**Kick-off: tracked suction pool cleaner**

Owners of home pools want the floor cleaned without supervision. Many won't have an electrical machine in the water, so we need a cleaner on two tracks that lives off the suction of the pool's own pump: no motor, battery or cable. It is a mid-priced product, and we plan 20,000 a year.

**Supply and hose**
- The pump draws 80 to 115 l/min. Suction at the cleaner can reach 0.3 bar.
- The hose is a sectional pool hose with a 38 mm cuff, ten metres long. The cleaner must not wind it up.

**Work**
- It travels at 2.5 m/min or more at 90 l/min, and loosens settled dirt as it goes.
- It covers the floor by itself: it turns both left and right, and never runs straight for more than 5 m.
- It gets away from walls and corners unaided, and doesn't mark a vinyl liner.
- Leaves, and nuts or stones up to 15 mm, must go through to the skimmer.

**Handling**
- At most 420 mm across, 300 mm high and 3 kg dry.
- Owners lift it out by its top, full of water. Joints that carry this lift must hold twice that weight, yet come apart by hand.
- Blockages are cleared without tools.
- With the pump off, the tracks can be rolled by hand to free a stone.

**Environment**
- Chlorinated or salt water, sun, and sand everywhere.

We do our own assembly and some moulding. Around us are the usual suppliers to the pool trade: plastics and rubber, machining, sheet metal, castings, wire, fabrication, coatings and catalogue hardware.

# The design

Side-view positions are (to the rear, up from the floor), in mm from midway between the lower axles. Flow forces, torques and snap forces are estimates until a tank test.

## What the water gives, and what it must do

1. **Power.** 90 l/min through an 8 × 48 mm jet is 0.0015 / 0.000384 = 3.9 m/s. Aimed 28 mm from a rotor's axis, it would give 1000 × 0.0015 × 3.9 × 0.028 = 0.16 N·m if the vanes just stopped it. After leakage I count on 0.06 N·m at 230 rpm. The structural case is a stall at 115 l/min, taken as 0.15 N·m.

2. **Other loads.** 0.3 bar on a chamber wall of 39.5 mm radius is 0.03 × 4,900 = 147 N. Lifted out full, the cleaner weighs about 64 N: 23 N dry, 16 N of water in the ring and about 25 N in the drum.

## One turbine that lets a nut through

3. **Folding vanes.** A rigid rotor of 38 mm radius in a 46 mm passage leaves 8 mm, and a 15 mm nut jams it. Six hinged vanes fold to 26 mm radius and leave 20 mm. The jet opens them again against their heels.

4. **A soft nozzle.** A fixed slot narrow enough for a fast jet would stop the same nut. A TPU flap leaves 5 mm at rest, about 8 mm under flow, and bends open for debris.

5. **Chamber walls.** Eight ribs stiffen each side wall. It should give about 0.3 mm under full suction; the rotor stands 2 mm clear and its retaining clips 1.1 mm.

## Getting the drive to the tracks

6. **Triangular tracks.** A flat track driven from a lower axle looks simpler. But the nearer lower axle is 82 mm from the turbine, and a 35 mm gear step plus a ring gear small enough for a 25 mm wheel reaches about 46 mm. Each side would need an idler, with no room for a reverse gear. A third wheel of 51.5 mm radius at (19, 127) is only 50 mm from the turbine and holds both gears.

7. **Ratio.** Pinion 14 to wheel 56, then pinion 14 to a 90-tooth ring: 4 × 6.43 = 25.7. The top wheel turns at 8.9 rpm on a 53 mm pitch radius, so the track runs at 3.0 m/min. Pull is 0.06 × 25.7 / 0.053 = 29 N before friction, shared by two tracks.

8. **Spur gears, running wet.** A worm would save stages but lock the tracks against the owner's hand. A sealed box needs rubbing seals, which a 0.06 N·m turbine can't spare. So acetal gears run open in the water with 0.2 mm backlash for sand. At stall, with everything going to one side, the swing pinion's teeth carry 0.15 × 4 / 0.007 = 86 N, or 86 / (6 × 1 × 0.36) = 40 MPa. That is high for acetal, and a jam can hold it unattended: creep has to be worked out before release, and the teeth widened if they need it.

## Steering without a brain

9. **Reverse one track.** Stopping one track would also turn the cleaner, but it would pivot about that track and its bumper would sweep a 279 mm radius. Reversing brings the pivot to 25 mm from the middle and the sweep to about 213 mm, ignoring slip.

10. **Swinging pinion.** On each side a rocker turns 8.2° about the turbine axis. It takes its pinion from the ring gear to a 52-tooth sun gear in the same wheel. A spring holds forward; a cam lobe gives reverse.

11. **Programme.** Five 3:1 compound gears and a 4:1 wheel make 972:1, so the cams turn once in 254 s. The longest gap between lobes is 136°; less crests and one flank it is about 117°, or 82 s and 4.1 m. One cam shape, turned over on the left, alternates the turns. Each cam has 16° of free turn, so the spring can flick it past a lobe and the pinion doesn't linger between gears.

## Touching the floor

12. **Split rollers.** A full-width brush would be fought over when the tracks oppose each other. Each half is keyed to its own lower wheel. The fins reach 31 mm radius on a wheel of 26.5 mm pitch radius, so they move 17% faster than the track and scrub.

13. **Skirts.** Two pairs of soft lips, 3 mm above the floor, enclose 85 × 142 mm with the tracks. At an estimated 1.2 kPa that holds the cleaner down with 14 N.

## Leaving walls, and leaving the hose untwisted

14. **A ring that turns.** A bumper fixed to the body would pin it in a corner. This ring turns on the hose swivel, so the body can turn beneath it. At 187 mm radius it overhangs the tracks' corners, at 162 mm, by 25 mm.

15. **Ten flooded chambers.** Sealed, the ring would hold about 1.6 litres of air and lift with 16 N; the cleaner weighs only about 3.5 N in water. Each chamber therefore has a vent and a drain. Ten short blow mouldings avoid a closed hollow ring, which is awkward to blow.

## Making it at 20,000 a year

- **Body halves, side frames, covers, badge:** ASA for sun, injection moulded. The body splits on the centre plane, so shaft passages and bosses lie along the draw; an upper and lower half would cut through them. Walls are mostly 2.5 to 2.9 mm with 0.6° draft.
- **Gears, cams, rockers, rotor halves, wheels, swivel:** moulded acetal, for low friction in water. The cam spacer is sawn from acetal tube.
- **Vanes, roller cores, hub:** moulded PP.
- **Fin sleeves and skirts:** moulded TPE; the flap is TPU.
- **Tracks:** EPDM, pressed as loops 1% short, so they sit with about 8 N of tension.
- **Shafts, axles, wheel sleeves:** turned 316 stainless. Two flats or a cross pin carry torque, so no press fit has to.
- **Swivel washer:** stamped 316. **Rocker springs:** coiled 316 wire.
- **Float:** sawn foam rod, 36 × 47 mm, high in the body, where its 0.5 N helps keep the cleaner upright.
- **Bought:** 16 acetal bushes, pins, E-clips, washers and 24 thread-forming screws, all metal stainless.

There are no cables. The one circuit is sole, throat, chamber, neck, swivel and hose. The hub's bore narrows from 38 to 36.8 mm to grip the cuff.

## Building and opening it

1. Build the rotor on its shaft; lay it, the flap and the float in the left body half; screw on the right half.
2. Slide in the cam shaft, stack the timing gears, and add pinions, cams and skirts.
3. Fit rocker, spring and swing gear to each frame and push the frame on. A cone on the follower lifts it over the cam.
4. Place the rollers, top wheels, tracks and lower wheels; pass the axles through; screw on the covers.
5. Add the badge, lay on the washer and the tube, and press on the collar, then the hub with its chambers.

For service, each cover comes off by three screws, and its track then slides off with the lower wheels. The left cover takes both axles with it. The hub pulls off upward by the ring, and the swivel by the collar's two grips, which opens the chamber from above.

## Verdict against the brief

- **Across, height:** met, 373 and 257 mm against 420 and 300 mm.
- **Dry mass:** about 2.3 kg estimated; to be confirmed by weighing.
- **38 mm cuff:** the tapered bore takes it; how far it enters and how well it grips are to be tested.
- **Hose not wound up:** the swivel turns endlessly; its drag is to be tested.
- **Speed:** 3.0 m/min calculated; to be tested. So is driving at 80 l/min, where about 0.06 × (80/90)² = 0.047 N·m is left and a skid turn takes about 0.04.
- **Turns both ways, 5 m limit:** met by the gearing, about 4.1 m at any speed.
- **15 mm debris:** missed for hard pieces. The sole is 8 mm above the floor, so a 15 mm stone reaches the mouth only if the cleaner rides up over it. Leaves fold and pass under. Inside there is 20 mm past folded vanes, and the flap should open to about 18 mm, to be tested. The body must ride higher, on larger lower wheels with longer fins and lips, until sole and roller sleeves, now 8 and 12.5 mm up, clear such a stone and the fins it folds. How much has to be worked out; it costs room beside the rollers and perhaps some hold-down.
- **Loosening dirt, leaving corners, sparing the liner:** to be tested.
- **0.3 bar:** not shown. Of the clips' 1.1 mm, 0.5 mm of shaft end play and about 0.3 mm of deflection leave 0.3 mm, before moulding scatter. That sum has to be completed and the deflection tested; if the clips can rub, the web needs a recess or stiffer ribs.
- **Lifting joints:** hub about 143 N and collar about 160 N, against 2 × 64 = 128 N required: reached on these estimates, but not shown for the hub. With 0.1 mm less than the drawn 0.7 mm of barb overlap it would hold only about 122 N, so its tolerances must be set, or its fingers stiffened, to keep 128 N; both, and the pull by hand, are to be tested. The hub's barbs hold at 66°. At 60° they would let go at about 110 N; the steeper face gives 110 × tan 66° / tan 60° = 143 N, and friction only raises that ratio. More height instead would widen the bore that grips the cuff. 160 N would be a hard pull on the short, smooth tube that is left when the hub is off, so the collar has two grips. They reach 60 mm from its axis, where the drum falls away and leaves over 25 mm for the fingers; the collar can be turned to set them fore and aft. Should the neck open before the hub does, the same grips help to pull the hub off its tube. The ring's chambers pass on the lift too, each on two pegs; whether they stay on under 128 N, and under the pull that frees the hub, is to be tested.
- **Clearing without tools:** to be tested, since the only ways in are the mouth and the neck. There is no hatch, for a stiffer, simpler body; one must be added if a blockage can't be reached by those two ways.
- **Rolling by hand:** spur gears allow it; to be tested.
- **Chlorine, salt, sun, sand:** ASA and 316 suit it, but strong chlorine slowly attacks acetal. The PP hub, the LDPE ring and the acetal collar, whose grips lie in the sun, are moulded with a UV stabiliser; ageing, and wear of the open gears, are to be tested.
- **Cost:** not costed.

The main weak spot is the missing slip clutch. A jammed track can see 0.15 × 25.7 / 0.053 = 73 N, where the soft band will stretch and may climb its wheel teeth. Either a clutch is added, or band and gears are shown to survive a lasting jam.

Open point, which the model below doesn't show yet:
- Ground clearance for stones: holds up release.

design.py (build123d, millimetres) builds the pieces and their assembly, and ends with product, the parts list, where each made piece names the folder of its shop programs. Its other words: bodies: what moves as one, the first standing still; joins: how the copies of a body hold; joints: a tree, each at 0 in the pose drawn; stops: copies that meet at the end of a range; couples: gears, screws, belts and cables; followers: pushed along until they touch; rolls: how it runs on the floor; springs: their two ends; order: each copy with the way it comes from, and how far; show: about six seconds of the product at work; along: threaded on before the wire is fixed; yearly: how many are made in a year; spec: the ratings, loads, sizes and flows of such a product; drives: what moves each axis. Part 1 of 2:

FILE: design.py
"""Tracked suction pool cleaner: one turbine drives two tracks and four roller halves, and two cams reverse the tracks in turn."""
import math
from functools import cache

from build123d import *


# Pieces whose axis lies across the machine are drawn in side view: X to the rear, Y up, Z outward from the centre seam.
SIDE = Location(Plane.YZ)
RIGHT, LEFT = 1, -1
DRAFT = 0.6
SLOPE = math.tan(math.radians(DRAFT))
WALL = 2.5
LEAD = 0.4  # lead-in of bores and spigots


def polar(centre, radius, angle):
    return centre + Vector(radius, 0).rotate(Axis.Z, angle)


def heading(start, end):
    return math.degrees(math.atan2(end.Y - start.Y, end.X - start.X))


def corner(a, b, opposite):
    """The angle between the sides a and b of a triangle."""
    return math.degrees(math.acos((a * a + b * b - opposite * opposite) / (2 * a * b)))


# Wheels and tracks
AXLE_HEIGHT = 31
WHEELBASE = 155
FRONT, REAR = Vector(-WHEELBASE / 2, AXLE_HEIGHT), Vector(WHEELBASE / 2, AXLE_HEIGHT)
TOP = Vector(19, 127)
LOWER_R, TOP_R = 25, 51.5
TRACK_MID, TRACK_WIDTH = 92, 36
BAND = 3.5
RIBS, RIB_HEIGHT, RIB_ROOT, RIB_TIP = 75, 2.5, 6, 4.8
TREAD_SEAM = (0.15, 0.5)  # height and width of the parting seam along the tread
TRACK_STRETCH = 1.4  # each wheel pulls its corner of the moulded loop out by so much: 1% of its length, 8 N in the band
PITCH_LINE = 1.5  # above the track's inner face
LUG_HEIGHT, LUG_ROOT, LUG_TIP, LUG_WIDTH = 2.5, 6.4, 4.6, 22  # lugs inside the track
LOWER_TEETH, TOP_TEETH = 16, 32
TOOTH_HEIGHT, TOOTH_ROOT, TOOTH_TIP = 2.8, 3.3, 2.6
WHEEL_WIDTH, WHEEL_RIM = 28, 1.8
WHEEL_RIBS, WHEEL_RIB, WHEEL_RIB_HEIGHT = 8, 1.6, 8
WHEEL_IN, WHEEL_OUT = TRACK_MID - WHEEL_WIDTH / 2, TRACK_MID + WHEEL_WIDTH / 2
WHEEL_PLAY = 0.4  # on each side of a top wheel

# Body
DRUM, DRUM_R = Vector(10, 96), 83
HOOD, HOOD_R = Vector(-71.5, 77.5), 14.5
SHELF = HOOD.Y + HOOD_R
ROLLER_ROOM = 33
SOLE, SOLE_HALF = 8, 48
SHELL = 2.9
STEP_AT, STEP, BAND_AT = 51, 1, 56
PLATE_IN = 71
PLATE_OUT = PLATE_IN + WALL
WEB_IN = 24  # the web is the side wall of the turbine chamber
WEB_OUT = WEB_IN + WALL
WEB_RIBS, WEB_RIB, WEB_RIB_HEIGHT, WEB_RIB_LOW = 8, 2, 7, 1.8  # ribbed, the web gives about 0.3 at 0.3 bar; the rotor has 2 to spare
LAP, LAP_WIDTH, LAP_PLAY = 2, 1.2, 0.15
SWIVEL_HOLE, SWIVEL_DISH, SWIVEL_DISH_DEPTH = 66, 77, 2
DRAINS, DRAIN_WIDTH, DRAIN_DEPTH = (-20, 0, 20), 10, 4  # the gear bays drain through the sole; at work the suction flushes them from above
WEEPS, WEEP = (Vector(-35, 17), Vector(26, 14)), 5  # the rooms round the chamber drain into the gear bays
HOOD_VENTS, HOOD_VENT, HOOD_WEEP, HOOD_WEEP_AT = (60, -40), 6, 4, 8.5  # the hood floods from the gear bays

# Two soft skirts and the tracks close in 85 x 142 of the floor. 90 l/min enter by 1350 mm2 at 1.2 kPa: the dirt is swept in over the
# whole width, and 14 N hold the cleaner on. The rollers' fins enclose twice that floor and about double it; under water it weighs 3.5 N.
SKIRTS, SKIRT_GAP = (Vector(-42.5, 12.3), Vector(42.5, 12.3)), 3  # the beads' axes, and the lips above the floor
SKIRT_LIP, SKIRT_BEAD, SKIRT_PLAY, SKIRT_RAIL = 1.3, 3.2, 0.3, 9.8

# Water way
TURBINE = Vector(10, 78)
ROTOR_R, ROTOR_HALF, ROTOR_FLANGE, ROTOR_HUB, ROTOR_RIB, ROTOR_RIB_R = 38, 22, 2, 11.5, 2.4, 20
# A vane comes round folded; the jet gets under its tip and opens it against its heel.
# Debris folds it back to R26, which leaves 20 of the leaf passage: all that the flap lets in.
VANES, VANE, VANE_PIVOT, VANE_SWEEP, VANE_BOW, VANE_FOLD = 6, 2.6, 19, 20, 2.5, 62
KNUCKLE, VANE_PIN, VANE_PIN_LENGTH, VANE_PLAY = 7.4, 3.3, 6, 0.3
VANE_TURNS = [(k + 0.5) * 360 / VANES for k in range(VANES)]
SEAL_R, PASSAGE_R, PASSAGE_FROM, PASSAGE_TO = 39.5, 46, 105, 240
GLAND, GLAND_BORE = 12, 6.6  # the turbine shaft passes the web without touching it
FLAP, FLAP_LEAN, FLAP_LENGTH, FLAP_THICK = Vector(1, 19), 55, 21, 3  # the flap, of 85 Shore A, is the nozzle's rear wall: 5 open at rest, 8 under flow
FLAP_TAIL, FLAP_RIB, FLAP_PLAY = 9, (3, 2), 0.2
THROAT_FRONT, THROAT_REAR, THROAT_KNEE, MOUTH_FRONT = -22, 5, 28, -27
FLAP_SILL = polar(FLAP, FLAP_THICK / 2 + WALL, 180 + FLAP_LEAN)
THROAT = [(MOUTH_FRONT, 0), polar(FLAP_SILL, FLAP_SILL.Y / math.cos(math.radians(FLAP_LEAN)), FLAP_LEAN - 90), FLAP_SILL,
          polar(FLAP, (THROAT_REAR - FLAP.X) / math.cos(math.radians(FLAP_LEAN)), FLAP_LEAN), (THROAT_REAR, 60), (THROAT_FRONT, 60), (THROAT_FRONT, THROAT_KNEE)]
DUCT_HALF, DUCT_FROM, DUCT_FULL = 23.5, 12, 142
DECK, NECK_TOP, NECK_R, NECK_BORE_R = 150, 168, 26.1, 23.3
WINDOW_HALF = 30
SLIT = 1.5  # beside the sprung fingers in neck and swivel tube
NECK_FINGER, NECK_BARB, NECK_BARB_AT = 18, 0.8, 165  # the collar goes on with 40 N and pulls off with 160 N, which opens the chamber from above
NECK_RAMP = NECK_BARB / math.tan(math.radians(55))
FLOAT, FLOAT_D, FLOAT_LENGTH, FLOAT_CUP = Vector(59, 123), 36, 47, 6

# Screws
SCREW_D, SCREW_LENGTH, SHORT_SCREW, HEAD_D, HEAD_H = 3.5, 13, 9.5, 6.6, 2.9
PILOT, PILOT_DEPTH, CLEAR, HEAD_ROOM = 2.8, 12, 3.9, 7.6
BOSS, BOSS_CORE, SOCKET, SOCKET_BORE, SOCKET_DEPTH = 8, 5, 11.6, 8.2, 2
TIE_SCREWS = [HOOD, Vector(-34, 146), Vector(73, 80), Vector(32, 25)]
FRAME_SCREWS = [Vector(-42.5, 58.5), Vector(-7, 141), Vector(61, 127), Vector(18, 24)]

# Shafts and bushes. PRESS only takes up play: two flats or a pin turn each pressed gear, and every pressed piece is shut in endwise.
SHAFT, JOURNAL, FLAT, PRESS, SHAFT_CHAMFER = 5.9, 3.9, 2, 0.08, 0.4  # FLAT: from the axis; a stalled swing pinion presses its flats with 19 MPa
RUNNING_BORE, SWING_BORE, SLIP = 6.2, 6, 0.15
TOP_BUSH, BIG_BUSH, SMALL_BUSH, BUSH_LENGTH = (12, 14, 20, 1), (6, 8, 12, 1), (4, 5.5, 9.5, 0.75), 6  # bore, outside, flange, its thickness
TOP_SEAT, BIG_SEAT, SMALL_SEAT = (size[1] - PRESS for size in (TOP_BUSH, BIG_BUSH, SMALL_BUSH))
CROSS_PIN, CROSS_PIN_LENGTH = 2.5, 16
LAY_PIN, LAY_PIN_LENGTH, LAY_BOSS, LAY_GRIP = 6, 40, 9.6, 5
END_PLAY = 0.2
SHAFT_PLAY = 0.5  # at each end of the turbine and cam shafts: the mouldings' scatter and cold water take 0.86 of the two at worst
CLIP, CLIP_GROOVE = (4, 9, 0.7, 3.34), 0.75  # E-clip DIN 6799 4: groove, outside, thickness, mouth; and its groove's width
CLIP_AT = ROTOR_HALF + END_PLAY  # a clip behind each rotor half keeps it on the cross pin

# Gears, module 1. Turbine to top wheel: 56/14 x 90/14 = 25.7, so 230 rpm gives 3.0 m/min. Turbine to cams: 3^5 x 4 = 972.
MODULE, PRESSURE_ANGLE, SHIFT, BACKLASH = 1, 20, 0.3, 0.2
PINION_Z, TIMING_Z, WHEEL_Z, RING_Z, SUN_Z = 14, 42, 56, 90, 52
PINION_WIDTH, GEAR_WIDTH, GEAR_HUB, GEAR_WEB, RING_WIDTH = 6, 5, 8, 2.2, 7.5
TOOTH_LEAD = (1, 0.6)  # radial and axial chamfer on the ends that slide into mesh
TIMING_GEARS, TIMING_WIDTH, TIMING_WEB, TIMING_LENGTH, TIMING_STEP = 5, 3.5, 2, 7.8, 4
TIMING_SPAN, WHEEL_SPAN = MODULE * (PINION_Z + TIMING_Z) / 2, MODULE * (PINION_Z + WHEEL_Z) / 2
DRIVE_PINION_AT = 56.7
TIMING_PINION_AT = DRIVE_PINION_AT - PINION_WIDTH
TIMING_AT = [TIMING_PINION_AT - END_PLAY + TIMING_STEP * (1 - k) for k in range(TIMING_GEARS)]  # outer faces
CAM_WHEEL_AT = TIMING_AT[-1] - TIMING_WIDTH - SHAFT_PLAY - 2 * END_PLAY - GEAR_WIDTH
SWING_WHEEL_AT = DRIVE_PINION_AT + (PINION_WIDTH + GEAR_WIDTH) / 2  # outer face
RING_AT = TRACK_MID - WALL / 2 - RING_WIDTH
SWING_PINION_AT = RING_AT + 0.5
CAM = Vector(-34, 112)
LAY = polar(TURBINE, TIMING_SPAN, heading(TURBINE, CAM) - corner((CAM - TURBINE).length, TIMING_SPAN, WHEEL_SPAN))
LAY_PIN_AT = WEB_IN + 1.3
GLAND_END = TIMING_AT[-2] - TIMING_LENGTH - END_PLAY

# Steering. The rocker holds its pinion in the top wheel's ring gear (forward); a cam lobe swings it to the sun gear (reverse).
FORWARD, REVERSE = (heading(TURBINE, TOP) - corner((TOP - TURBINE).length, WHEEL_SPAN, MODULE * z / 2) for z in (RING_Z - PINION_Z, SUN_Z + PINION_Z))
SWING, TAKE_UP, OVERRUN = REVERSE - FORWARD, 0.4, 0.8  # the lobes lift TAKE_UP more, for the play in the pivots
SWING_AXIS = polar(TURBINE, WHEEL_SPAN, FORWARD)
CAM_BASE, NOSE_R, NOSE_ARM, NOSE_STEM = 23, 2, 42, 10.5
NOSE_LEAD, NOSE_RAMP = 1.2, 2  # the nose's cone lifts the rocker off its stop as the frame goes on
NOSE = polar(TURBINE, NOSE_ARM, heading(TURBINE, CAM) + corner((CAM - TURBINE).length, NOSE_ARM, CAM_BASE + NOSE_R))
CAM_LOBE = (polar(TURBINE, NOSE_ARM, heading(TURBINE, NOSE) + SWING + TAKE_UP) - CAM).length - NOSE_R
LOBES = ((28, 7), (-112, 2))  # angle and half the dwell: turns of about 460 and 280 degrees with skid, and straight runs of up to 4 m
LOBE_CREST, LOBE_FLANK = 1.5, 15
CAM_AT, CAM_WIDTH, CAM_HUB, CAM_PLAY = 64, 5.6, 12, 0.1
CAM_SNAP = 16  # free turn of a cam on its flats: past a lobe's crest the spring flicks it ahead, and the pinion drops back into the ring at once
CAM_HUB_AT = CAM_AT + CAM_WIDTH - CAM_HUB
SPACER_D, SPACER_WALL, SPACER_LENGTH = 8, 1, CAM_HUB_AT - CAM_WHEEL_AT - GEAR_HUB - END_PLAY
ELBOW = polar(NOSE, NOSE_STEM, heading(CAM, NOSE))
ARM_ANGLE, ARM_ROOT, ARM_END = heading(TURBINE, ELBOW), 24, 10  # a flanged arm: with the turbine stalled in reverse, 40 N on the nose bend it by 0.1
ROCKER_IN, ROCKER_MID, ROCKER_OUT = 64.4, 67.6, PLATE_IN - END_PLAY
PIVOT, PIVOT_HUB, SWING_TUBE, ROCKER_RIB = 10, 15, 11, 2
GUIDE_POST, GUIDE_PAD, GUIDE_PLAY, GUIDE_ARM = 7, 5, 0.3, 46
GUIDES = [ELBOW, *(polar(TURBINE, GUIDE_ARM, FORWARD + angle) for angle in (-38, 20))]
KEEPER = (14, 9, 2.2)  # the cross rib behind the swing gear: length, width, thickness
GUIDE_TOP = PLATE_OUT + END_PLAY
GUIDE_WASHER = (3.7, 11, 0.8)  # ISO 7093, M3.5
SPRING_WIRE, SPRING_D, SPRING_COILS, SPRING_FREE, SPRING_FITTED = 0.6, 6, 10, 28, 20
SPRING_ARM, SPRING_OFFSET, SPIGOT, SPRING_LUG = 35, 7.2, 4, (9, 3)
SPRING_TOP = polar(polar(TURBINE, SPRING_ARM, ARM_ANGLE), SPRING_OFFSET, ARM_ANGLE + 90)
SPRING_FOOT = polar(SPRING_TOP, SPRING_FITTED, ARM_ANGLE + 90)
TURBINE_SHOULDER = DRIVE_PINION_AT + PINION_WIDTH + END_PLAY
TURBINE_BUSH_AT = TURBINE_SHOULDER + SHAFT_PLAY + SMALL_BUSH[3]
CAM_SHOULDER = PLATE_IN - SMALL_BUSH[3] - SHAFT_PLAY
JOURNAL_LENGTH = 6.5

# Side frames and covers
LOBE_R, SPIGOT_HOLE = 27, 30.6  # the frame's edge guides the track from inside
SIDE_PORT, SIDE_PORT_D = Vector(-54, 120), 10
COVER_SCREWS = [Vector(-50, 50), Vector(50, 50)]
COVER_IN = WHEEL_OUT + 1
COVER_OUT = COVER_IN + WALL
POST_TOP = COVER_IN
# The top wheel's two bushes run on a stainless sleeve, between the frame's collar and a thrust washer
TOP_SLEEVE, TOP_SLEEVE_BORE, TOP_SLEEVE_LENGTH, TOP_POST_RIB, TOP_COLLAR, TOP_HUB = 11.9, 10, 26.5, 1.8, 17, 18.4
THRUST_WASHER = (8.4, 16, 1.6)  # ISO 7089, M8
TOP_COLLAR_AT = WHEEL_IN - TOP_BUSH[3] - WHEEL_PLAY
THRUST_AT = TOP_COLLAR_AT + TOP_SLEEVE_LENGTH
TOP_HUB_OUT = THRUST_AT - WHEEL_PLAY - TOP_BUSH[3]
COVER_TOP_R, COVER_LOBE_R, COVER_WAIST = 50, 23.5, (20.5, 18)
NOTCH_R, NOTCH_TOP = 54, 18.5
FIELD_TOP_R, FIELD_LOBE_R, FIELD_HOLLOWS, FIELD_SLOPE, FIELD_ROUND = 42, 18, (380, 300, 450), 45, 6
DOME = Vector(6, 80)
DOME_TOP, DOME_KNEE, DOME_EDGE = 124.5, (60, 118.5), (120, 112.5)  # radius, height
CAP_D, CAP_TOP, TOP_RECESS, TOP_RECESS_AT = 15.5, 115.5, 15, 117
WELL_ROUND = 1
CAP_SEAM = (0.8, 0.7)  # width and depth of the groove round each cap
AXLE_END = 112.5

# Rollers
FINS, FIN_ROOT, FIN_TIP, SLEEVE_R = 18, 2.4, 1.3, 18.5
ROLLER_GAP, ROLLER_PLAY = 0.6, 0.8  # between the halves' bushes, and at each cover: 2.2 in all, of which the mouldings' scatter takes 2 at worst
CORE_IN, CORE_OUT, CORE_R, CORE_WALL, CORE_FLANGE_R = ROLLER_GAP / 2 + BIG_BUSH[3], PLATE_IN - 1, 15.8, 1.8, 21
CORE_VENT, CORE_VENT_AT = 5, 10.5  # the cores flood through their inner ends
SLEEVE_OUT = CORE_OUT - CORE_WALL
SLEEVE_STRETCH = 0.35  # on the radius
ROLLER_STAGGER = 2 * 360 / LOWER_TEETH  # two track teeth: the fins of a roller's halves stand out of line
ROLLER_CLOCK = 3 * 360 / LOWER_TEETH  # three track teeth: the front rollers stand turned on by so much, the rear ones back
KEYS, KEY_WIDTH, WHEEL_SPIGOT_R, WHEEL_SPIGOT_AT = 3, 2, 14.4, 60
WHEEL_HUB, WHEEL_HUB_AT, WHEEL_JOURNAL = 11, 62, 5

# Swivel and ring
RING_Z_AT, RING_R, TUBE_R, CHAMBERS, CHAMBER_WALL = 210, 162, 24, 10, 1.2
RING_TURN = -4.5
SEAM_GAP, SEAM_WEDGE, SEAM_ROUND = 0.3, 2, 2.5
END_CONE = 1.5  # draft on the chambers' end walls
BEAD, BEAD_R = 0.7, 2.2
PEG_D, PEG_LENGTH, PEG_RIB, PEG_HOLE = 8, 18, 2.4, 8
FLOOD_HOLE, FLOOD_AT = 6, 18.3  # each chamber vents at its crown and floods and drains at its foot: the ten keep 16 cm3 of air
HUB_TOP, HUB_BOTTOM, HUB_D, HOSE_CUFF = 257, 190, 43, 38
HUB_COLLAR_D, HUB_COLLAR_TOP = 54, 224
HUB_STEP, HUB_STEP_AT, HUB_LIP, HUB_BEAD_R = 0.4, 243, 0.7, 2.6
SPOKE, HOOP, HOOP_R, HUB_FLANGE = (6.6, 5), (6, 4), 125, 3.6
BLADE, BLADE_HEIGHT = ((135, 4.4), (RING_R + 4.5, 1.9)), 7  # a spoke's end: radius and width, at its root and tip
COLLAR_R, COLLAR_KNEE, COLLAR_TOP, COLLAR_TOP_R, FLUTES = 29.6, 180, HUB_BOTTOM - 0.6, 23, 48
GRIP_R, GRIP_REACH, GRIP = 18, 60, 3.5  # the collar's two grips, fore and aft, where the drum falls away beneath them; a pull of 160 N bends them with 27 MPa
WASHER_D, WASHER_BORE, WASHER = 51, 33, 1
SWIVEL_FLANGE_R, SWIVEL_R, SWIVEL_BORE_R, SWIVEL_PLAY = 24.5, 19.6, 15.8, 0.15
SWIVEL_AT = NECK_TOP + WASHER
SWIVEL_TOP = RING_Z_AT - 1.5
STEM_R, STEM_PLAY = 17.65, 0.1  # the tube's upper end, inside the hub
STEM_FINGER, STEM_ROOT, STEM_BARB, STEM_BARB_AT = 13, HUB_BOTTOM + 1, 0.8, 204  # the ring goes on with 20 N and pulls off with 143 N; full of water the cleaner weighs 64 N
BADGE_ANGLE, BADGE, BADGE_RELIEF, BADGE_RIM = 36, 1, 0.5, 2.6
BADGE_SHIELD = [(Vector(0, -17.5), 12), (Vector(23, 19), 11), (Vector(-23, 19), 11)]
BANNER, BANNER_AT = (59, 19), -5

ORIGIN = Vector(0, 0)


# ---------------------------------------------------------------- shapes that many pieces use

def wrap(circles, grow=0):
    """Arcs and straights round circles (centre, radius) that are listed anticlockwise."""
    count = len(circles)
    normals = [heading(a, b) - math.degrees(math.acos((p - q) / (b - a).length)) for (a, p), (b, q) in zip(circles, circles[1:] + circles[:1])]
    edges = []
    for k, (centre, radius) in enumerate(circles):
        start, end = normals[k - 1], normals[k]
        following, its_radius = circles[(k + 1) % count]
        edges.append(Edge.make_three_point_arc(*(polar(centre, radius + grow, a) for a in (start, start + (end - start) % 360 / 2, end))))
        edges.append(Edge.make_line(polar(centre, radius + grow, end), polar(following, its_radius + grow, end)))
    return edges


def hull(circles, grow=0):
    return Face(Wire(wrap(circles, grow)))


def patch(*points):
    face = Face(Wire.make_polygon(points))
    return face if face.normal_at().Z > 0 else Face(Wire.make_polygon(points[::-1]))


def oblong(x0, x1, y0, y1):
    return patch((x0, y0), (x1, y0), (x1, y1), (x0, y1))


def disc(centre, radius):
    return Face(Wire.make_circle(radius, Plane(centre)))


def grown(corners, amount):
    """The polygon through corners, listed anticlockwise, with its sides moved outward."""
    points = [Vector(*c) for c in corners]
    normals = [polar(ORIGIN, 1, heading(a, b) - 90) for a, b in zip(points, points[1:] + points[:1])]
    return patch(*(p + (normals[k - 1] + normals[k]) * amount / (1 + normals[k - 1].dot(normals[k])) for k, p in enumerate(points)))


def prism(outline, start, end, taper=DRAFT):
    """The outline at height start, drawn to height end and narrowing by the taper on its way."""
    with BuildPart() as solid:
        extrude([face if face.normal_at().Z > 0 else -face for face in outline.faces()], amount=abs(end - start))
        if taper:
            draft(solid.faces().filter_by(lambda face: abs(face.normal_at().Z) < 0.5), Plane.XY, taper)
        if end < start:
            mirror(about=Plane.XY, mode=Mode.REPLACE)
    return Pos(0, 0, start) * solid.part


def turned(profile, centre=ORIGIN):
    """The profile (radius, height) turned about Z."""
    with BuildPart() as solid:
        with BuildSketch(Plane.XZ):
            add(patch(*profile))
        revolve(axis=Axis.Z)
    return Pos(centre) * solid.part


def post(centre, diameter, root, tip, lead=0, taper=DRAFT):
    """A round boss or core pin that has its diameter at the tip and widens toward the root."""
    way, radius = math.copysign(1, tip - root), diameter / 2
    end = [(radius, tip - way * lead), (radius - lead, tip)] if lead else [(radius, tip)]
    return turned([(0, root), (radius + abs(tip - root) * math.tan(math.radians(taper)), root), *end, (0, tip)], centre)


def bore(centre, diameter, mouth, floor, lead=LEAD, through=False):
    """A straight seat or pin hole with a lead-in at its mouth, or at both ends."""
    way, radius = math.copysign(1, floor - mouth), diameter / 2
    end = [(radius, floor - way * lead), (radius + lead, floor)] if through else [(radius, floor)]
    return turned([(0, mouth), (radius + lead, mouth), (radius, mouth + way * lead), *end, (0, floor)], centre)


def pilot(centre, mouth, floor):
    """The hole in which a thread-forming screw cuts its thread."""
    way = math.copysign(1, floor - mouth)
    return turned([(0, mouth), (SCREW_D / 2, mouth), (PILOT / 2, mouth + way * LEAD), (PILOT / 2 - abs(floor - mouth) * SLOPE, floor), (0, floor)], centre)


def flatted_bore(start, end):
    """A press fit on a shaft with two flats, which face +X and -X."""
    flat = FLAT - PRESS / 2
    with BuildPart() as hole:
        add(bore(ORIGIN, SHAFT - PRESS, start, end, through=True))
        add(prism(oblong(-flat, flat, -SHAFT, SHAFT), start, end, 0), mode=Mode.INTERSECT)
    return hole.part


@cache
def gear_outline(teeth, shift, inner=False):
    """Involute teeth, the first on +X. inner: the room that a ring gear's teeth stand round."""
    pitch, angle = MODULE * teeth / 2, math.radians(PRESSURE_ANGLE)
    base = pitch * math.cos(angle)
    tip, root = pitch + MODULE * (shift + (1.25 if inner else 1)), pitch + MODULE * (shift - (1 if inner else 1.25))
    thick = MODULE * (math.pi / 2 + 2 * shift * math.tan(angle)) + (BACKLASH if inner else -BACKLASH) / 2

    def flank(radius, middle, side):
        roll = math.acos(base / max(radius, base))
        return polar(ORIGIN, radius, middle + side * math.degrees(thick / (2 * pitch) + math.tan(angle) - angle - math.tan(roll) + roll))

    low, edges = max(root, base), []
    for middle in (360 * k / teeth for k in range(teeth)):
        for side in (-1, 1):
            edges.append(Edge.make_three_point_arc(*(flank(r, middle, side) for r in (low, (low + tip) / 2, tip))))
            if low > root:
                edges.append(Edge.make_line(flank(root, middle, side), flank(low, middle, side)))
        edges.append(Edge.make_line(flank(tip, middle, -1), flank(tip, middle, 1)))
        edges.append(Edge.make_line(flank(root, middle, 1), flank(root, middle + 360 / teeth, -1)))
    face = Face(Wire(edges))
    return face if face.normal_at().Z > 0 else -face


def root_radius(teeth):
    return MODULE * (teeth / 2 - SHIFT - 1.25)


def tooth_lead(teeth, shift, face):
    """What is chamfered off the teeth's tips at their upper face."""
    tip, (radial, axial) = MODULE * (teeth / 2 + shift + 1), TOOTH_LEAD
    return turned([(tip - radial, face), (tip + radial, face - 2 * axial), (tip + radial, face)])


def meshed(driver, turn, teeth, driven, its_teeth):
    """The angle at which a gear stands in the teeth of a driver that stands at turn."""
    line = heading(driver, driven)
    return line + 180 + (180 - (turn - line) * teeth) / its_teeth


# ---------------------------------------------------------------- gear phases and the track's path

TIMING_AXES = [LAY if k % 2 == 0 else TURBINE for k in range(TIMING_GEARS)]
TIMING_TURNS = []
for driver, driven in zip([TURBINE] + TIMING_AXES, TIMING_AXES):
    TIMING_TURNS.append(meshed(driver, TIMING_TURNS[-1] if TIMING_TURNS else 0, PINION_Z, driven, TIMING_Z))
CAM_TURN = meshed(LAY, TIMING_TURNS[-1], PINION_Z, CAM, WHEEL_Z) % (360 / WHEEL_Z) + 17 * 360 / WHEEL_Z
SWING_TURN = meshed(TURBINE, 0, PINION_Z, SWING_AXIS, WHEEL_Z)
TOP_TURN = heading(TOP, SWING_AXIS) + (SWING_TURN - heading(TOP, SWING_AXIS)) * PINION_Z / RING_Z
LOOP = [(TOP - Vector(0, TRACK_STRETCH), TOP_R), (FRONT + Vector(TRACK_STRETCH, 0), LOWER_R), (REAR - Vector(TRACK_STRETCH, 0), LOWER_R)]


def stations(height, count, first=0):
    """Even places round the track at a height above its inner face: (point, direction of travel)."""
    edges = wrap(LOOP, height)
    length, places = sum(e.length for e in edges), []
    for k in range(count):
        run = (first + k * length / count) % length
        for edge in edges:
            if run <= edge.length:
                places.append((edge @ (run / edge.length), heading(ORIGIN, edge % (run / edge.length))))
                break
            run -= edge.length
    return places


PITCH_PATH = wrap(LOOP, PITCH_LINE)
LUG_PITCH = 2 * math.pi * (TOP_R + PITCH_LINE) / TOP_TEETH
FIRST_LUG = ((TOP_TURN - heading(TOP, PITCH_PATH[0] @ 0)) * TOP_TEETH / 360 % 1 + 5.5) * LUG_PITCH
FITTED_PATH = wrap([(TOP, TOP_R), (FRONT, LOWER_R), (REAR, LOWER_R)], PITCH_LINE)  # stretched on its wheels, the track has their pitch
LUGS = stations(PITCH_LINE, round(sum(e.length for e in FITTED_PATH) / LUG_PITCH), FIRST_LUG)
FRONT_LUG, REAR_LUG = (min((p for p, _ in LUGS), key=lambda p: (p - arc @ 0.5).length) for arc in (PITCH_PATH[2], PITCH_PATH[4]))
FRONT_TURN, REAR_TURN = heading(FRONT, FRONT_LUG) + 180 / LOWER_TEETH + ROLLER_CLOCK, heading(REAR, REAR_LUG) + 180 / LOWER_TEETH - ROLLER_CLOCK


# ---------------------------------------------------------------- body

def near(sketch, *points):
    return [sketch.vertices().sort_by_distance(p)[0] for p in points]


def tub_outline(grow):
    """Drum and sole, clear of both rollers."""
    half, sole = SOLE_HALF + grow, SOLE - grow
    with BuildSketch() as outline:
        add(disc(DRUM, DRUM_R + grow))
        add(patch((-half, sole), (half, sole), (half, AXLE_HEIGHT), REAR + Vector(-9, 10), (REAR.X - 9, HOOD.Y), HOOD + Vector(6, 6), HOOD, FRONT, (-half, AXLE_HEIGHT)))
        for axle in (FRONT, REAR):
            add(disc(axle, ROLLER_ROOM - grow), mode=Mode.SUBTRACT)
        fillet(near(outline, (half, sole), (-half, sole), (half, 2 * SOLE), (-half, 2 * SOLE)), 4 + grow)
        fillet(near(outline, (DRUM.X + DRUM_R - 6, AXLE_HEIGHT + ROLLER_ROOM)), 6 + grow)
    return outline.sketch


@cache
def body_outline(grow=0):
    """The tub, blended into the hood over the front roller."""
    with BuildSketch() as outline:
        add(disc(HOOD, HOOD_R + grow))
        add(disc(FRONT, ROLLER_ROOM - grow), mode=Mode.SUBTRACT)
        add(tub_outline(grow))
        fillet(near(outline, (HOOD.X, SHELF)), 6 - grow)
    return outline.sketch


@cache
def room_outline(wall):
    """The inside of the shell; the hood is a closed tube of its own."""
    with BuildSketch() as outline:
        add(tub_outline(-wall))
        add(disc(HOOD, HOOD_R - SHELL + wall - 0.5), mode=Mode.SUBTRACT)
    return outline.sketch


@cache
def water_outline(grow=0):
    """Throat, turbine chamber with its leaf passage in front, and the duct up to the neck."""
    left, right = DRUM.X - DUCT_HALF, DRUM.X + DUCT_HALF
    duct = [(left, TURBINE.Y), (DRUM.X + DUCT_FROM, TURBINE.Y), (DRUM.X + DUCT_FROM, TURBINE.Y + SEAL_R), (right, DUCT_FULL), (right, DECK - WALL), (left, DECK - WALL)]
    with BuildSketch() as outline:
        add(disc(TURBINE, PASSAGE_R + grow))
        add(patch(TURBINE, *(polar(TURBINE, 2 * PASSAGE_R, a) for a in (PASSAGE_FROM, 180, PASSAGE_TO))), mode=Mode.INTERSECT)
        add(disc(TURBINE, SEAL_R + grow))
        for corners in (THROAT, duct):
            add(grown(corners, grow))
    return outline.sketch


def upright(solid):
    """A solid drawn about Z, stood on the swivel's axis in side view."""
    return Pos(DRUM.X, 0) * Rot(-90, 0, 0) * solid


def flap_place():
    """A frame where the flap leaves the wall: X along its blade, Y upstream."""
    return Pos(FLAP) * Rot(0, 0, 90 + FLAP_LEAN)


def flap_slot():
    """The hooked slot that holds the flap's tail across the whole throat."""
    half, tail = FLAP_THICK / 2 + FLAP_PLAY, -FLAP_TAIL - FLAP_PLAY
    hook, rib = FLAP_RIB[0] - FLAP_TAIL + FLAP_PLAY, -half - FLAP_RIB[1]
    return flap_place() * patch((1, half), (tail, half), (tail, rib), (hook, rib), (hook, -half), (1, -half))


def flap_holder():
    shoulder = polar(FLAP, FLAP_THICK / 2 + FLAP_RIB[1] + WALL, FLAP_LEAN)
    heel = polar(shoulder, FLAP_TAIL + WALL, FLAP_LEAN - 90)
    foot = polar(heel, (heel.Y - SOLE) / math.sin(math.radians(FLAP_LEAN)), 180 + FLAP_LEAN)
    return patch(FLAP, (FLAP.X, SOLE), foot, heel, shoulder)


def lap(play):
    """The tongue round shell and chamber, or with play its rebate."""
    with BuildSketch() as tongue:
        add(tub_outline(LAP_WIDTH - SHELL + play))
        add(tub_outline(-SHELL - play), mode=Mode.SUBTRACT)
        add(disc(HOOD, HOOD_R + 1 - play), mode=Mode.SUBTRACT)
        add(water_outline(LAP_WIDTH + play))
        add(water_outline(-play), mode=Mode.SUBTRACT)
        add(oblong(-DRUM_R, DRUM_R, -DRUM_R, SOLE + SHELL + 2 - play), mode=Mode.SUBTRACT)
        add(disc(FLAP, FLAP_TAIL + 1 - play), mode=Mode.SUBTRACT)
        add([oblong(at.X - SKIRT_RAIL / 2, at.X + SKIRT_RAIL / 2, 0, at.Y + SKIRT_RAIL / 2 + 1 - play) for at in SKIRTS], mode=Mode.SUBTRACT)
        add(oblong(DRUM.X - SWIVEL_HOLE / 2 - 2 + play, DRUM.X + SWIVEL_HOLE / 2 + 2 - play, DECK - WALL - 2 + play, 2 * DECK), mode=Mode.SUBTRACT)
    return tongue.sketch


def skirt_slot(at, grow=0):
    """The keyhole slot along the sole into which a skirt slides, until the frame shuts it in."""
    half = (SKIRT_LIP + SKIRT_PLAY) / 2 + grow + PLATE_IN * SLOPE
    return [post(at, SKIRT_BEAD + SKIRT_PLAY + 2 * grow, PLATE_IN, 0), prism(oblong(at.X - half, at.X + half, 0, at.Y), PLATE_IN, 0)]


def swivel_opening(grow=0):
    """The hole round the swivel, which is dished where the drum is highest."""
    hole, floor = SWIVEL_HOLE / 2, DRUM.Y + DRUM_R - SWIVEL_DISH_DEPTH
    return upright(turned([(0, NECK_TOP - grow), (hole, NECK_TOP - grow), (hole, floor), (SWIVEL_DISH / 2, floor + SWIVEL_DISH_DEPTH), (SWIVEL_DISH / 2, 2 * DECK), (0, 2 * DECK)]))


def above_shelf(start, end, lift=0):
    return prism(oblong(-2 * DRUM_R, 2 * DRUM_R, SHELF + lift, 3 * DRUM_R), start, end)


@cache
def make_body(side):
    hood_bore = 2 * (HOOD_R - SHELL)
    with BuildPart() as body:
        # Shell: the raised centre of the drum blends into the hood, then steps down to the frame's band
        add(prism(body_outline(), 0, PLATE_IN))
        add(above_shelf(PLATE_IN + 1, STEP_AT) - post(DRUM, 2 * (DRUM_R - STEP - BAND_AT * SLOPE), STEP_AT, BAND_AT), mode=Mode.SUBTRACT)
        # Rooms on both sides of the web
        add(prism(room_outline(SHELL), 0, WEB_IN), mode=Mode.SUBTRACT)
        add(prism(room_outline(SHELL - 0.3), PLATE_IN, WEB_OUT), mode=Mode.SUBTRACT)
        add(post(HOOD, hood_bore - 1, 0, WEB_IN), mode=Mode.SUBTRACT)
        add(post(HOOD, hood_bore - 1, PLATE_IN, WEB_OUT), mode=Mode.SUBTRACT)
        for at in DRAINS:
            add(prism(oblong(at - DRAIN_WIDTH / 2, at + DRAIN_WIDTH / 2, 0, 2 * SOLE), PLATE_IN, PLATE_IN - DRAIN_DEPTH, 5), mode=Mode.SUBTRACT)
        for angle in HOOD_VENTS:
            add(Pos(HOOD) * Rot(0, 0, angle) * prism(oblong(HOOD_R / 2, HOOD_R + 1, -HOOD_VENT / 2, HOOD_VENT / 2), PLATE_IN, PLATE_IN - DRAIN_DEPTH, 5), mode=Mode.SUBTRACT)
        # Rails for the skirts
        for at in SKIRTS:
            with BuildSketch(mode=Mode.PRIVATE) as rail:
                wall = Vector(math.copysign(SOLE_HALF, at.X), at.Y)
                add([hull([(at, SKIRT_RAIL / 2), (wall, SKIRT_RAIL / 2)]), oblong(at.X - SKIRT_RAIL / 2, at.X + SKIRT_RAIL / 2, SOLE, at.Y)])
                add(tub_outline(-1.5), mode=Mode.INTERSECT)
            add([prism(rail.sketch, WEB_IN, 0), prism(rail.sketch, WEB_OUT, PLATE_IN)])
            add(skirt_slot(at), mode=Mode.SUBTRACT)
        # Chamber wall, deck and neck
        with BuildSketch(mode=Mode.PRIVATE) as chamber:
            add(water_outline(WALL + 0.2))
            add(flap_holder())
            add(oblong(DRUM.X - WINDOW_HALF - 1, DRUM.X + WINDOW_HALF + 1, DECK - WALL - 0.5, DECK + 1))
            add(oblong(-DRUM_R, DRUM_R, -DRUM_R, SOLE + 1), mode=Mode.SUBTRACT)
        add(prism(chamber.sketch, WEB_IN, 0))
        add(neck_window(), mode=Mode.SUBTRACT)
        add(swivel_opening(), mode=Mode.SUBTRACT)
        add(neck_half())
        add(water_way(), mode=Mode.SUBTRACT)
        add(upright(post(ORIGIN, 2 * NECK_BORE_R, DECK - WALL - 1, NECK_TOP + 1, taper=0)), mode=Mode.SUBTRACT)
        # Ribs on the web, against the suction; they dip under the cam's gear wheel
        with BuildSketch(mode=Mode.PRIVATE) as ribs:
            Circle(GLAND / 2 - 1)
            with PolarLocations(0, WEB_RIBS):
                Rectangle(PASSAGE_R + WALL, WEB_RIB, align=(Align.MIN, Align.CENTER))
        add(Pos(TURBINE) * prism(ribs.sketch, WEB_OUT, WEB_OUT + WEB_RIB_HEIGHT) - post(CAM, MODULE * WHEEL_Z + 4, PLATE_IN, WEB_OUT + WEB_RIB_LOW))
        # The turbine shaft's gland, the cam shaft's passage, the weep holes, and the seats of flap and float
        add(post(TURBINE, GLAND, WEB_OUT, GLAND_END))
        passages = [post(TURBINE, GLAND_BORE, WEB_IN, GLAND_END), post(CAM, SHAFT + 1, WEB_IN, WEB_OUT)]
        weeps = [(at, WEEP) for at in WEEPS] + [(HOOD + Vector(0, way * HOOD_WEEP_AT), HOOD_WEEP) for way in (1, -1)]
        add([*passages, *(post(at, size, WEB_IN, WEB_OUT, taper=0) for at, size in weeps), prism(flap_slot(), 0, WEB_IN)], mode=Mode.SUBTRACT)
        add(post(FLOAT, FLOAT_D + 3.4, WEB_IN, WEB_IN - FLOAT_CUP))
        add(post(FLOAT, FLOAT_D, WEB_IN - FLOAT_CUP, WEB_IN), mode=Mode.SUBTRACT)
        # The keeper stands behind the swing gear, so that neither it nor its shaft can leave
        with BuildSketch(mode=Mode.PRIVATE) as keeper:
            Rectangle(KEEPER[2], KEEPER[0])
            Rectangle(KEEPER[1], KEEPER[2])
        add(Pos(TURBINE) * Rot(0, 0, FORWARD + SWING / 2) * Pos(WHEEL_SPAN, 0) * prism(keeper.sketch, WEB_OUT, SWING_WHEEL_AT - GEAR_HUB - 0.5))
        # Bosses for the side frame, cored from the inside
        for at in FRAME_SCREWS:
            add(post(at, BOSS, WEB_OUT, PLATE_IN, LEAD))
            add(pilot(at, PLATE_IN, PLATE_IN - PILOT_DEPTH), mode=Mode.SUBTRACT)
            add(post(at, BOSS_CORE - 0.6, WEB_IN, PLATE_IN - PILOT_DEPTH - 2), mode=Mode.SUBTRACT)
        # The right half takes the screw heads, the tongue and the timing pin; the left the threads and the rebate
        if side == RIGHT:
            for at in TIE_SCREWS:
                add(post(at, SOCKET, WEB_IN, 0))
                add(bore(at, SOCKET_BORE, 0, SOCKET_DEPTH), mode=Mode.SUBTRACT)
                add(post(at, CLEAR, SOCKET_DEPTH + WALL, 0, taper=0), mode=Mode.SUBTRACT)
                add(post(at, HEAD_ROOM, WEB_OUT, SOCKET_DEPTH + WALL), mode=Mode.SUBTRACT)
            add(prism(lap(0), 0, -LAP, 0))
            seat = TIMING_AT[-1] - TIMING_LENGTH - END_PLAY
            add(post(LAY, LAY_BOSS + 1, WEB_OUT, seat))
            add(bore(LAY, LAY_PIN - PRESS, seat, LAY_PIN_AT), mode=Mode.SUBTRACT)
        else:
            for at in TIE_SCREWS:
                add(post(at, BOSS, WEB_IN, -SOCKET_DEPTH, LEAD))
                add(pilot(at, -SOCKET_DEPTH, PILOT_DEPTH - SOCKET_DEPTH), mode=Mode.SUBTRACT)
                add(post(at, BOSS_CORE - 0.6, WEB_OUT, PILOT_DEPTH), mode=Mode.SUBTRACT)
            add(prism(lap(LAP_PLAY), 0, LAP + END_PLAY, 0), mode=Mode.SUBTRACT)
            mirror(about=Plane.XY, mode=Mode.REPLACE)
    return body.part


def neck_half():
    """Half of the neck, with one sprung finger. The barb has a ramp on both sides, so that the collar pulls off again."""
    crown = [(NECK_R - 0.5, NECK_TOP - 0.1), (NECK_BORE_R, NECK_TOP), (0, NECK_TOP)]
    barb = [(0, NECK_BARB_AT), (NECK_R, NECK_BARB_AT), (NECK_R + NECK_BARB, NECK_BARB_AT + NECK_RAMP), (NECK_R + NECK_BARB, NECK_BARB_AT + NECK_RAMP + 0.5), *crown]
    edge = NECK_FINGER / 2
    with BuildPart() as neck:
        add(upright(turned([(0, DECK - 1), (NECK_R, DECK - 1), (NECK_R, NECK_TOP - 2), *crown])) & prism(oblong(-DRUM_R, DRUM_R, 0, 2 * DECK), 0, DRUM_R, 0))
        add(upright(turned(barb)) & prism(oblong(DRUM.X - edge - SLIT / 2, DRUM.X + edge + SLIT / 2, DECK, 2 * DECK), 0, DRUM_R, 0))
        for at in (DRUM.X - edge - SLIT, DRUM.X + edge):
            add(prism(oblong(at, at + SLIT, DECK + 0.1, NECK_TOP + 1), NECK_R + NECK_BARB, NECK_BORE_R - 4), mode=Mode.SUBTRACT)
    return neck.part


def water_way():
    return prism(water_outline(), 0, WEB_IN)


def neck_window():
    """The web is open beside the neck, for the swivel collar and to let the air out."""
    with BuildPart() as window:
        add(prism(oblong(DRUM.X - WINDOW_HALF, DRUM.X + WINDOW_HALF, DECK - WEB_OUT * SLOPE, 2 * DECK), WEB_OUT, 0))
        add(prism(disc(DRUM, DRUM_R - SHELL - 0.6), 0, WEB_OUT, 0), mode=Mode.INTERSECT)
    return window.part


def make_right_body():
    return make_body(RIGHT)


def make_left_body():
    return make_body(LEFT)


BAND_R = DRUM_R - STEP - BAND_AT * SLOPE
BAND_IN = BAND_AT + 0.4


def arc_slot(point, diameter, play, overrun):
    """The slot in which a round post of the rocker swings, until it stops so far past either mesh."""
    radius, start = (point - TURBINE).length, heading(TURBINE, point)
    extra = overrun - math.degrees(play / radius)
    with BuildSketch() as slot:
        SlotArc(Edge.make_three_point_arc(*(polar(TURBINE, radius, start + turn) for turn in (-extra, SWING / 2, SWING + extra))), diameter + 2 * play)
    return slot.sketch


def spring_place(point):
    """A frame at one of the spring's seats: Y along the spring, toward the rocker."""
    return Pos(point) * Rot(0, 0, ARM_ANGLE + 180)


def spigot(way):
    return Pos(0, 0, ROCKER_MID) * Rot(-90 * way, 0, 0) * post(ORIGIN, SPIGOT, -1, SPIGOT, 1, 0)


def spring_window():
    return spring_place(SPRING_FOOT) * prism(oblong(-SPIGOT / 2 - 1, SPIGOT / 2 + 1, 0, SPIGOT + 1), PLATE_OUT, ROCKER_MID, 0)


@cache
def make_frame(side):
    with BuildPart() as frame:
        # The band that carries on the drum, with its rounded edge
        add(post(DRUM, 2 * (BAND_R - (PLATE_OUT - BAND_IN) * SLOPE), BAND_IN, PLATE_OUT))
        fillet(frame.edges().sort_by(Axis.Z)[-1], 3.5)
        add(turned([(0, BAND_IN), (BAND_R - 2.2, BAND_IN), (BAND_R - 2.4, PLATE_IN - 1), (BAND_R - 3.4, PLATE_IN), (0, PLATE_IN)], DRUM), mode=Mode.SUBTRACT)
        add(above_shelf(PLATE_IN, BAND_AT, 0.1) + prism(oblong(-2 * DRUM_R, 2 * DRUM_R, SHELF - 1, 3 * DRUM_R), PLATE_IN, PLATE_OUT, 0), mode=Mode.INTERSECT)
        # Plate: it closes tub and hood, and reaches out round both axles
        with BuildSketch(Plane.XY.offset(PLATE_IN)):
            add(body_outline(-PLATE_IN * SLOPE))
            add(oblong(-2 * DRUM_R, 2 * DRUM_R, SHELF - PLATE_IN * SLOPE, 3 * DRUM_R), mode=Mode.SUBTRACT)
            add(hull([(TOP, TOP_R - 16), (FRONT, LOBE_R), (REAR, LOBE_R)]))
        extrude(amount=WALL)
        for axle in (FRONT, REAR):
            add(bore(axle, SPIGOT_HOLE, PLATE_OUT, PLATE_IN), mode=Mode.SUBTRACT)
        # The port beside the track floods the gear bay
        add(bore(SIDE_PORT, SIDE_PORT_D, PLATE_OUT, PLATE_IN), mode=Mode.SUBTRACT)
        # Sockets that locate it on the body's bosses
        for at in FRAME_SCREWS:
            add(post(at, SOCKET, PLATE_IN, PLATE_IN - SOCKET_DEPTH))
            add(bore(at, SOCKET_BORE, PLATE_IN - SOCKET_DEPTH, PLATE_IN), mode=Mode.SUBTRACT)
            add(post(at, CLEAR, PLATE_IN, PLATE_OUT, taper=0), mode=Mode.SUBTRACT)
        # Posts for the cover; the top one carries the top wheel's sleeve on four ribs
        add(post(TOP, TOP_COLLAR, PLATE_OUT, TOP_COLLAR_AT))
        with BuildSketch(mode=Mode.PRIVATE) as ribs:
            Rectangle(TOP_COLLAR, TOP_POST_RIB)
            Rectangle(TOP_POST_RIB, TOP_COLLAR)
        add(post(TOP, TOP_SLEEVE_BORE + PRESS, PLATE_OUT, THRUST_AT - 1, LEAD, 0) & Pos(TOP) * prism(ribs.sketch, PLATE_OUT, THRUST_AT))
        for at in COVER_SCREWS + [TOP]:
            add(post(at, BOSS, PLATE_OUT, POST_TOP, LEAD))
            add(pilot(at, POST_TOP, POST_TOP - PILOT_DEPTH), mode=Mode.SUBTRACT)
            add(post(at, BOSS_CORE - 0.6, PLATE_IN, POST_TOP - PILOT_DEPTH - 2), mode=Mode.SUBTRACT)
        add(post(TOP, TOP_COLLAR - 2 * WALL, PLATE_IN, TOP_COLLAR_AT - WALL), mode=Mode.SUBTRACT)
        # Rocker pivot with the turbine shaft's bush, and the cam shaft's bush
        add(post(TURBINE, PIVOT, PLATE_IN, TURBINE_BUSH_AT, LEAD))
        add(bore(TURBINE, SMALL_SEAT, TURBINE_BUSH_AT, PLATE_IN), mode=Mode.SUBTRACT)
        add(post(CAM, PIVOT - 1, PLATE_OUT, PLATE_IN + BUSH_LENGTH))
        add(bore(CAM, SMALL_SEAT, PLATE_IN, PLATE_IN + BUSH_LENGTH), mode=Mode.SUBTRACT)
        # Slots for the rocker; the ends of the guide slots are its stops
        slots = [arc_slot(SWING_AXIS, SWING_TUBE, 0.75, 2 * OVERRUN), *(arc_slot(at, GUIDE_POST, GUIDE_PLAY, OVERRUN) for at in GUIDES)]
        add([prism(slot, PLATE_IN, PLATE_OUT, 0) for slot in slots], mode=Mode.SUBTRACT)
        # Spring seat
        add(spring_window(), mode=Mode.SUBTRACT)
        add(spring_place(SPRING_FOOT) * prism(oblong(-SPRING_LUG[0] / 2, SPRING_LUG[0] / 2, -SPRING_LUG[1], 0), PLATE_IN, ROCKER_IN - 0.5))
        add(spring_place(SPRING_FOOT) * spigot(1))
        if side == RIGHT:
            # Outer seat of the timing pin: a tapered guide, then a slip fit
            end = LAY_PIN_AT + LAY_PIN_LENGTH + END_PLAY
            add(post(LAY, LAY_BOSS, PLATE_IN, TIMING_AT[0] + END_PLAY))
            add(post(LAY, LAY_PIN + 0.3, TIMING_AT[0], end - LAY_GRIP, taper=3), mode=Mode.SUBTRACT)
            add(bore(LAY, LAY_PIN + SLIP, end - LAY_GRIP, end, lead=0.05), mode=Mode.SUBTRACT)
            add(post(LAY, BOSS_CORE, PLATE_OUT, end + 2), mode=Mode.SUBTRACT)
        else:
            mirror(about=Plane.XY, mode=Mode.REPLACE)
    return frame.part


def make_right_frame():
    return make_frame(RIGHT)

def make_left_frame():
    return make_frame(LEFT)


def field_outline(grow):
    """The cover's raised field: a lobe over each wheel, and hollow sides between them."""
    lobes = [(FRONT, FIELD_LOBE_R + grow), (REAR, FIELD_LOBE_R + grow), (TOP, FIELD_TOP_R + grow)]
    sides = []
    for (a, p), (b, q), hollow in zip(lobes, lobes[1:] + lobes[:1], FIELD_HOLLOWS):
        radius = hollow - grow
        centre = polar(a, p + radius, heading(a, b) - corner((b - a).length, p + radius, q + radius))
        sides.append([centre + (target - centre).normalized() * radius for target in (a, (a + b) / 2, b)])
    with BuildSketch() as outline:
        with BuildLine():
            for k, (centre, radius) in enumerate(lobes):
                start, end = sides[k - 1][2], sides[k][0]
                ThreePointArc(start, polar(centre, radius, heading(start, end) - 90), end)
                ThreePointArc(*sides[k])
        make_face()
    return outline.sketch


@cache
def dome(depth):
    """The cover's pillow: a crown that flares out to the lobes, within the field's sloping edge. With depth, a skin so far inside it."""
    base, crown = COVER_OUT - depth - 0.5, DOME_TOP - depth
    with BuildPart() as pillow:
        with BuildSketch(Plane.XZ):
            with BuildLine():
                crest = TangentArc((0, crown), (DOME_KNEE[0], DOME_KNEE[1] - depth), tangent=(1, 0))
                flare = TangentArc(crest @ 1, (DOME_EDGE[0], DOME_EDGE[1] - depth), tangent=crest % 1)
                Polyline(flare @ 1, (DOME_EDGE[0], base), (0, base), (0, crown))
            make_face()
        revolve(axis=Axis.Z)
        add(Pos(-DOME) * prism(field_outline(0.5 - depth * math.tan(math.radians(FIELD_SLOPE / 2))), base, crown + 0.2, FIELD_SLOPE), mode=Mode.INTERSECT)
        slopes = pillow.faces().filter_by(GeomType.CONE)
        fillet([e for e in slopes.edges() if e.bounding_box().min.Z > base + 1], FIELD_ROUND - depth)
    return Pos(DOME) * pillow.part


@cache
def make_cover(side):
    with BuildPart() as cover:
        # Flange: lobes over the wheels, waisted sides and a notch in the lower edge
        with BuildSketch(Plane.XY.offset(COVER_IN)) as flange:
            add(hull([(TOP, COVER_TOP_R), (FRONT, COVER_WAIST[0]), (REAR, COVER_WAIST[1])]))
            for axle in (FRONT, REAR):
                add(disc(axle, COVER_LOBE_R))
            fillet([v for v in flange.vertices() if v.Y < 2 * AXLE_HEIGHT and abs(v.X) < REAR.X + COVER_LOBE_R - 1], 30)
            add(disc(Vector(0, NOTCH_TOP - NOTCH_R), NOTCH_R), mode=Mode.SUBTRACT)
            fillet([v for v in flange.vertices() if abs(v.X) < SOLE_HALF - 10 and v.Y < NOTCH_TOP], 8)
        extrude(amount=WALL)
        fillet(cover.edges().group_by(Axis.Z)[-1], 1.2)
        # The pillow, and caps with a rounded edge over the axle ends
        screws, axles = COVER_SCREWS + [TOP], (FRONT, REAR)
        caps = [post(axle, CAP_D, COVER_IN, CAP_TOP, taper=3).solid() for axle in axles]
        add(dome(0).cut(*(post(axle, CAP_D + 2 * CAP_SEAM[0] + 0.3, DOME_TOP, COVER_OUT, taper=1) - dome(CAP_SEAM[1]) for axle in axles)))
        add([cap.fillet(0.8, [cap.edges().sort_by(Axis.Z)[-1]]) for cap in caps])
        # The room inside, round the axle seats and screw wells
        wells = [post(at, SOCKET, DOME_TOP, COVER_IN - SOCKET_DEPTH) for at in screws] + [post(TOP, TOP_RECESS + 4, DOME_TOP, TOP_RECESS_AT - WALL)]
        add(dome(WALL).cut(*wells, *(post(axle, BIG_BUSH[2], CAP_TOP, COVER_IN - SOCKET_DEPTH) for axle in axles)), mode=Mode.SUBTRACT)
        add([post(at, SOCKET, COVER_IN, COVER_IN - SOCKET_DEPTH) for at in screws])
        sockets = [bore(at, SOCKET_BORE, COVER_IN - SOCKET_DEPTH, POST_TOP) for at in screws]
        # The axles are pressed into the left cover and slip into the right one, so that either comes off by its three screws
        seats = [bore(axle, SHAFT + SLIP if side == RIGHT else SHAFT - PRESS, COVER_IN, AXLE_END + (side == RIGHT) * ROLLER_PLAY) for axle in axles]
        add([screw_wells(), *sockets, *seats], mode=Mode.SUBTRACT)
        # The screw wells' rims are rounded
        fillet([e for e in cover.edges(Select.NEW).filter_by(GeomType.BSPLINE) if e.center().Z > COVER_OUT], WELL_ROUND)
        if side == LEFT:
            mirror(about=Plane.XY, mode=Mode.REPLACE)
    return cover.part


def screw_wells():
    with BuildPart() as wells:
        for at in COVER_SCREWS + [TOP]:
            add(post(at, HEAD_ROOM, DOME_TOP, POST_TOP + WALL, taper=1))
            add(post(at, CLEAR, POST_TOP + WALL, POST_TOP, taper=0))
        add(post(TOP, TOP_RECESS, DOME_TOP, TOP_RECESS_AT, taper=3))
    return wells.part


def make_right_cover():
    return make_cover(RIGHT)


def make_left_cover():
    return make_cover(LEFT)


@cache
def make_badge():
    """A blank shield with a raised rim and banner, curved to the drum. Z points out of the drum, whose axis is X."""
    def skin(height):
        half = BANNER[0]
        return Rot(0, 90, 0) * turned([(0, -half), (DRUM_R + height - half * SLOPE, -half), (DRUM_R + height, 0), (DRUM_R + height - half * SLOPE, half), (0, half)])

    banner = oblong(-BANNER[0] / 2, BANNER[0] / 2, BANNER_AT - BANNER[1] / 2, BANNER_AT + BANNER[1] / 2)
    low, high = 0.8 * DRUM_R, DRUM_R + 5
    with BuildPart() as badge:
        with BuildSketch(Plane.XY.offset(low)):
            add(hull(BADGE_SHIELD))
            add(banner)
        extrude(amount=high - low)
        add(skin(BADGE + BADGE_RELIEF), mode=Mode.INTERSECT)
        add(skin(0.02), mode=Mode.SUBTRACT)
        with BuildSketch(mode=Mode.PRIVATE) as field:
            add(hull(BADGE_SHIELD, -BADGE_RIM))
            add(banner, mode=Mode.SUBTRACT)
        add(prism(field.sketch, low, high, 0) - skin(BADGE), mode=Mode.SUBTRACT)
    return badge.part


# ---------------------------------------------------------------- turbine, gears and steering

ROTOR_IN = ROTOR_HALF - ROTOR_FLANGE
KEY_END = CROSS_PIN_LENGTH / 2 - 1.3


@cache
def make_rotor_half():
    """A flange with six pins for the vanes, and six ribs that stop their heels. Two halves meet rib to rib and trap the shaft's cross pin."""
    with BuildPart() as rotor:
        add(post(ORIGIN, 2 * ROTOR_R, ROTOR_IN, ROTOR_HALF))
        with BuildSketch(mode=Mode.PRIVATE) as ribs:
            Circle(ROTOR_HUB / 2)
            with PolarLocations(0, VANES):
                Rectangle(ROTOR_RIB_R, ROTOR_RIB, align=(Align.MIN, Align.CENTER))
            SlotCenterToCenter(2 * KEY_END, CROSS_PIN + 4)
        add(prism(ribs.sketch, ROTOR_IN, 0))
        add([post(polar(ORIGIN, VANE_PIVOT, turn), VANE_PIN, ROTOR_IN, ROTOR_IN - VANE_PIN_LENGTH, LEAD) for turn in VANE_TURNS])
        add(prism(oblong(-CROSS_PIN_LENGTH / 2 - 0.2, CROSS_PIN_LENGTH / 2 + 0.2, -CROSS_PIN / 2, CROSS_PIN / 2), 0, CROSS_PIN / 2 + 0.1, 0), mode=Mode.SUBTRACT)
        for way in (1, -1):
            add(post(Vector(way * KEY_END, 0), CROSS_PIN, ROTOR_HALF, CROSS_PIN / 2 + 2), mode=Mode.SUBTRACT)
        add([bore(ORIGIN, SHAFT - PRESS, 0, GEAR_HUB), post(ORIGIN, SHAFT, ROTOR_HALF, GEAR_HUB)], mode=Mode.SUBTRACT)
    return rotor.part


@cache
def make_vane():
    """A scoop on a knuckle, drawn open: X points away from the turbine's axis, and the jet comes from +Y."""
    half, sector = ROTOR_IN - VANE_PLAY, 180 / VANES
    tip = polar(Vector(-VANE_PIVOT, 0), ROTOR_R - VANE / 2, VANE_SWEEP)
    room = VANE_PIVOT * math.sin(math.radians(sector)) - (ROTOR_RIB + VANE) / 2 + ROTOR_IN * SLOPE
    heel = polar(ORIGIN, room / math.sin(math.radians(sector + VANE_FOLD / 2)), 180 - VANE_FOLD / 2)
    with BuildPart() as vane:
        with BuildSketch(mode=Mode.PRIVATE) as section:
            Circle(KNUCKLE / 2)
            SlotArc(Edge.make_three_point_arc(ORIGIN, polar(tip / 2, VANE_BOW, heading(ORIGIN, tip) - 90), tip), VANE)
            add(hull([(ORIGIN, VANE / 2), (heel, VANE / 2)]))
        for end in (half, -half):
            add(prism(section.sketch, 0, end))
        for end in (half, -half):
            add([post(ORIGIN, VANE_PIN, end, 0), bore(ORIGIN, VANE_PIN, end, 0.9 * end, lead=0.6)], mode=Mode.SUBTRACT)
    return vane.part


@cache
def make_skirt():
    """A soft lip, along X, on a bead that tapers like its slot, along Y. It folds back over leaves and bumps."""
    start, end = END_PLAY / 2, PLATE_IN - END_PLAY
    with BuildPart() as skirt:
        add(Rot(-90, 0, 0) * post(ORIGIN, SKIRT_BEAD, end, start))
        with Locations((0, start)):
            Box(SKIRTS[0].Y - SKIRT_GAP, end - start, SKIRT_LIP, align=(Align.MIN, Align.MIN, Align.CENTER))
        fillet(skirt.edges().filter_by(Axis.Y).group_by(Axis.X)[-1], 0.5)
    return skirt.part


@cache
def make_flap():
    """It narrows the throat to a jet on the vanes' outer ends, and bends open when leaves choke it."""
    from_tail = (Align.MIN, Align.CENTER, Align.MIN)
    with BuildPart() as flap:
        with Locations((-FLAP_TAIL, 0, -FLAP_THICK / 2)):
            Box(FLAP_TAIL + FLAP_LENGTH, 2 * WEB_IN - 1, FLAP_THICK, align=from_tail)
            Box(FLAP_RIB[0], 2 * WEB_IN, FLAP_THICK + FLAP_RIB[1], align=from_tail)
        fillet(flap.edges().filter_by(Axis.Z).group_by(Axis.X)[-1], 1.5)
    return flap.part


@cache
def make_float():
    with BuildPart() as foam:
        Cylinder(FLOAT_D / 2, FLOAT_LENGTH)
    return foam.part


@cache
def make_pinion():
    with BuildPart() as pinion:
        extrude(gear_outline(PINION_Z, SHIFT), amount=PINION_WIDTH)
        add([tooth_lead(PINION_Z, SHIFT, PINION_WIDTH), flatted_bore(0, PINION_WIDTH)], mode=Mode.SUBTRACT)
    return pinion.part
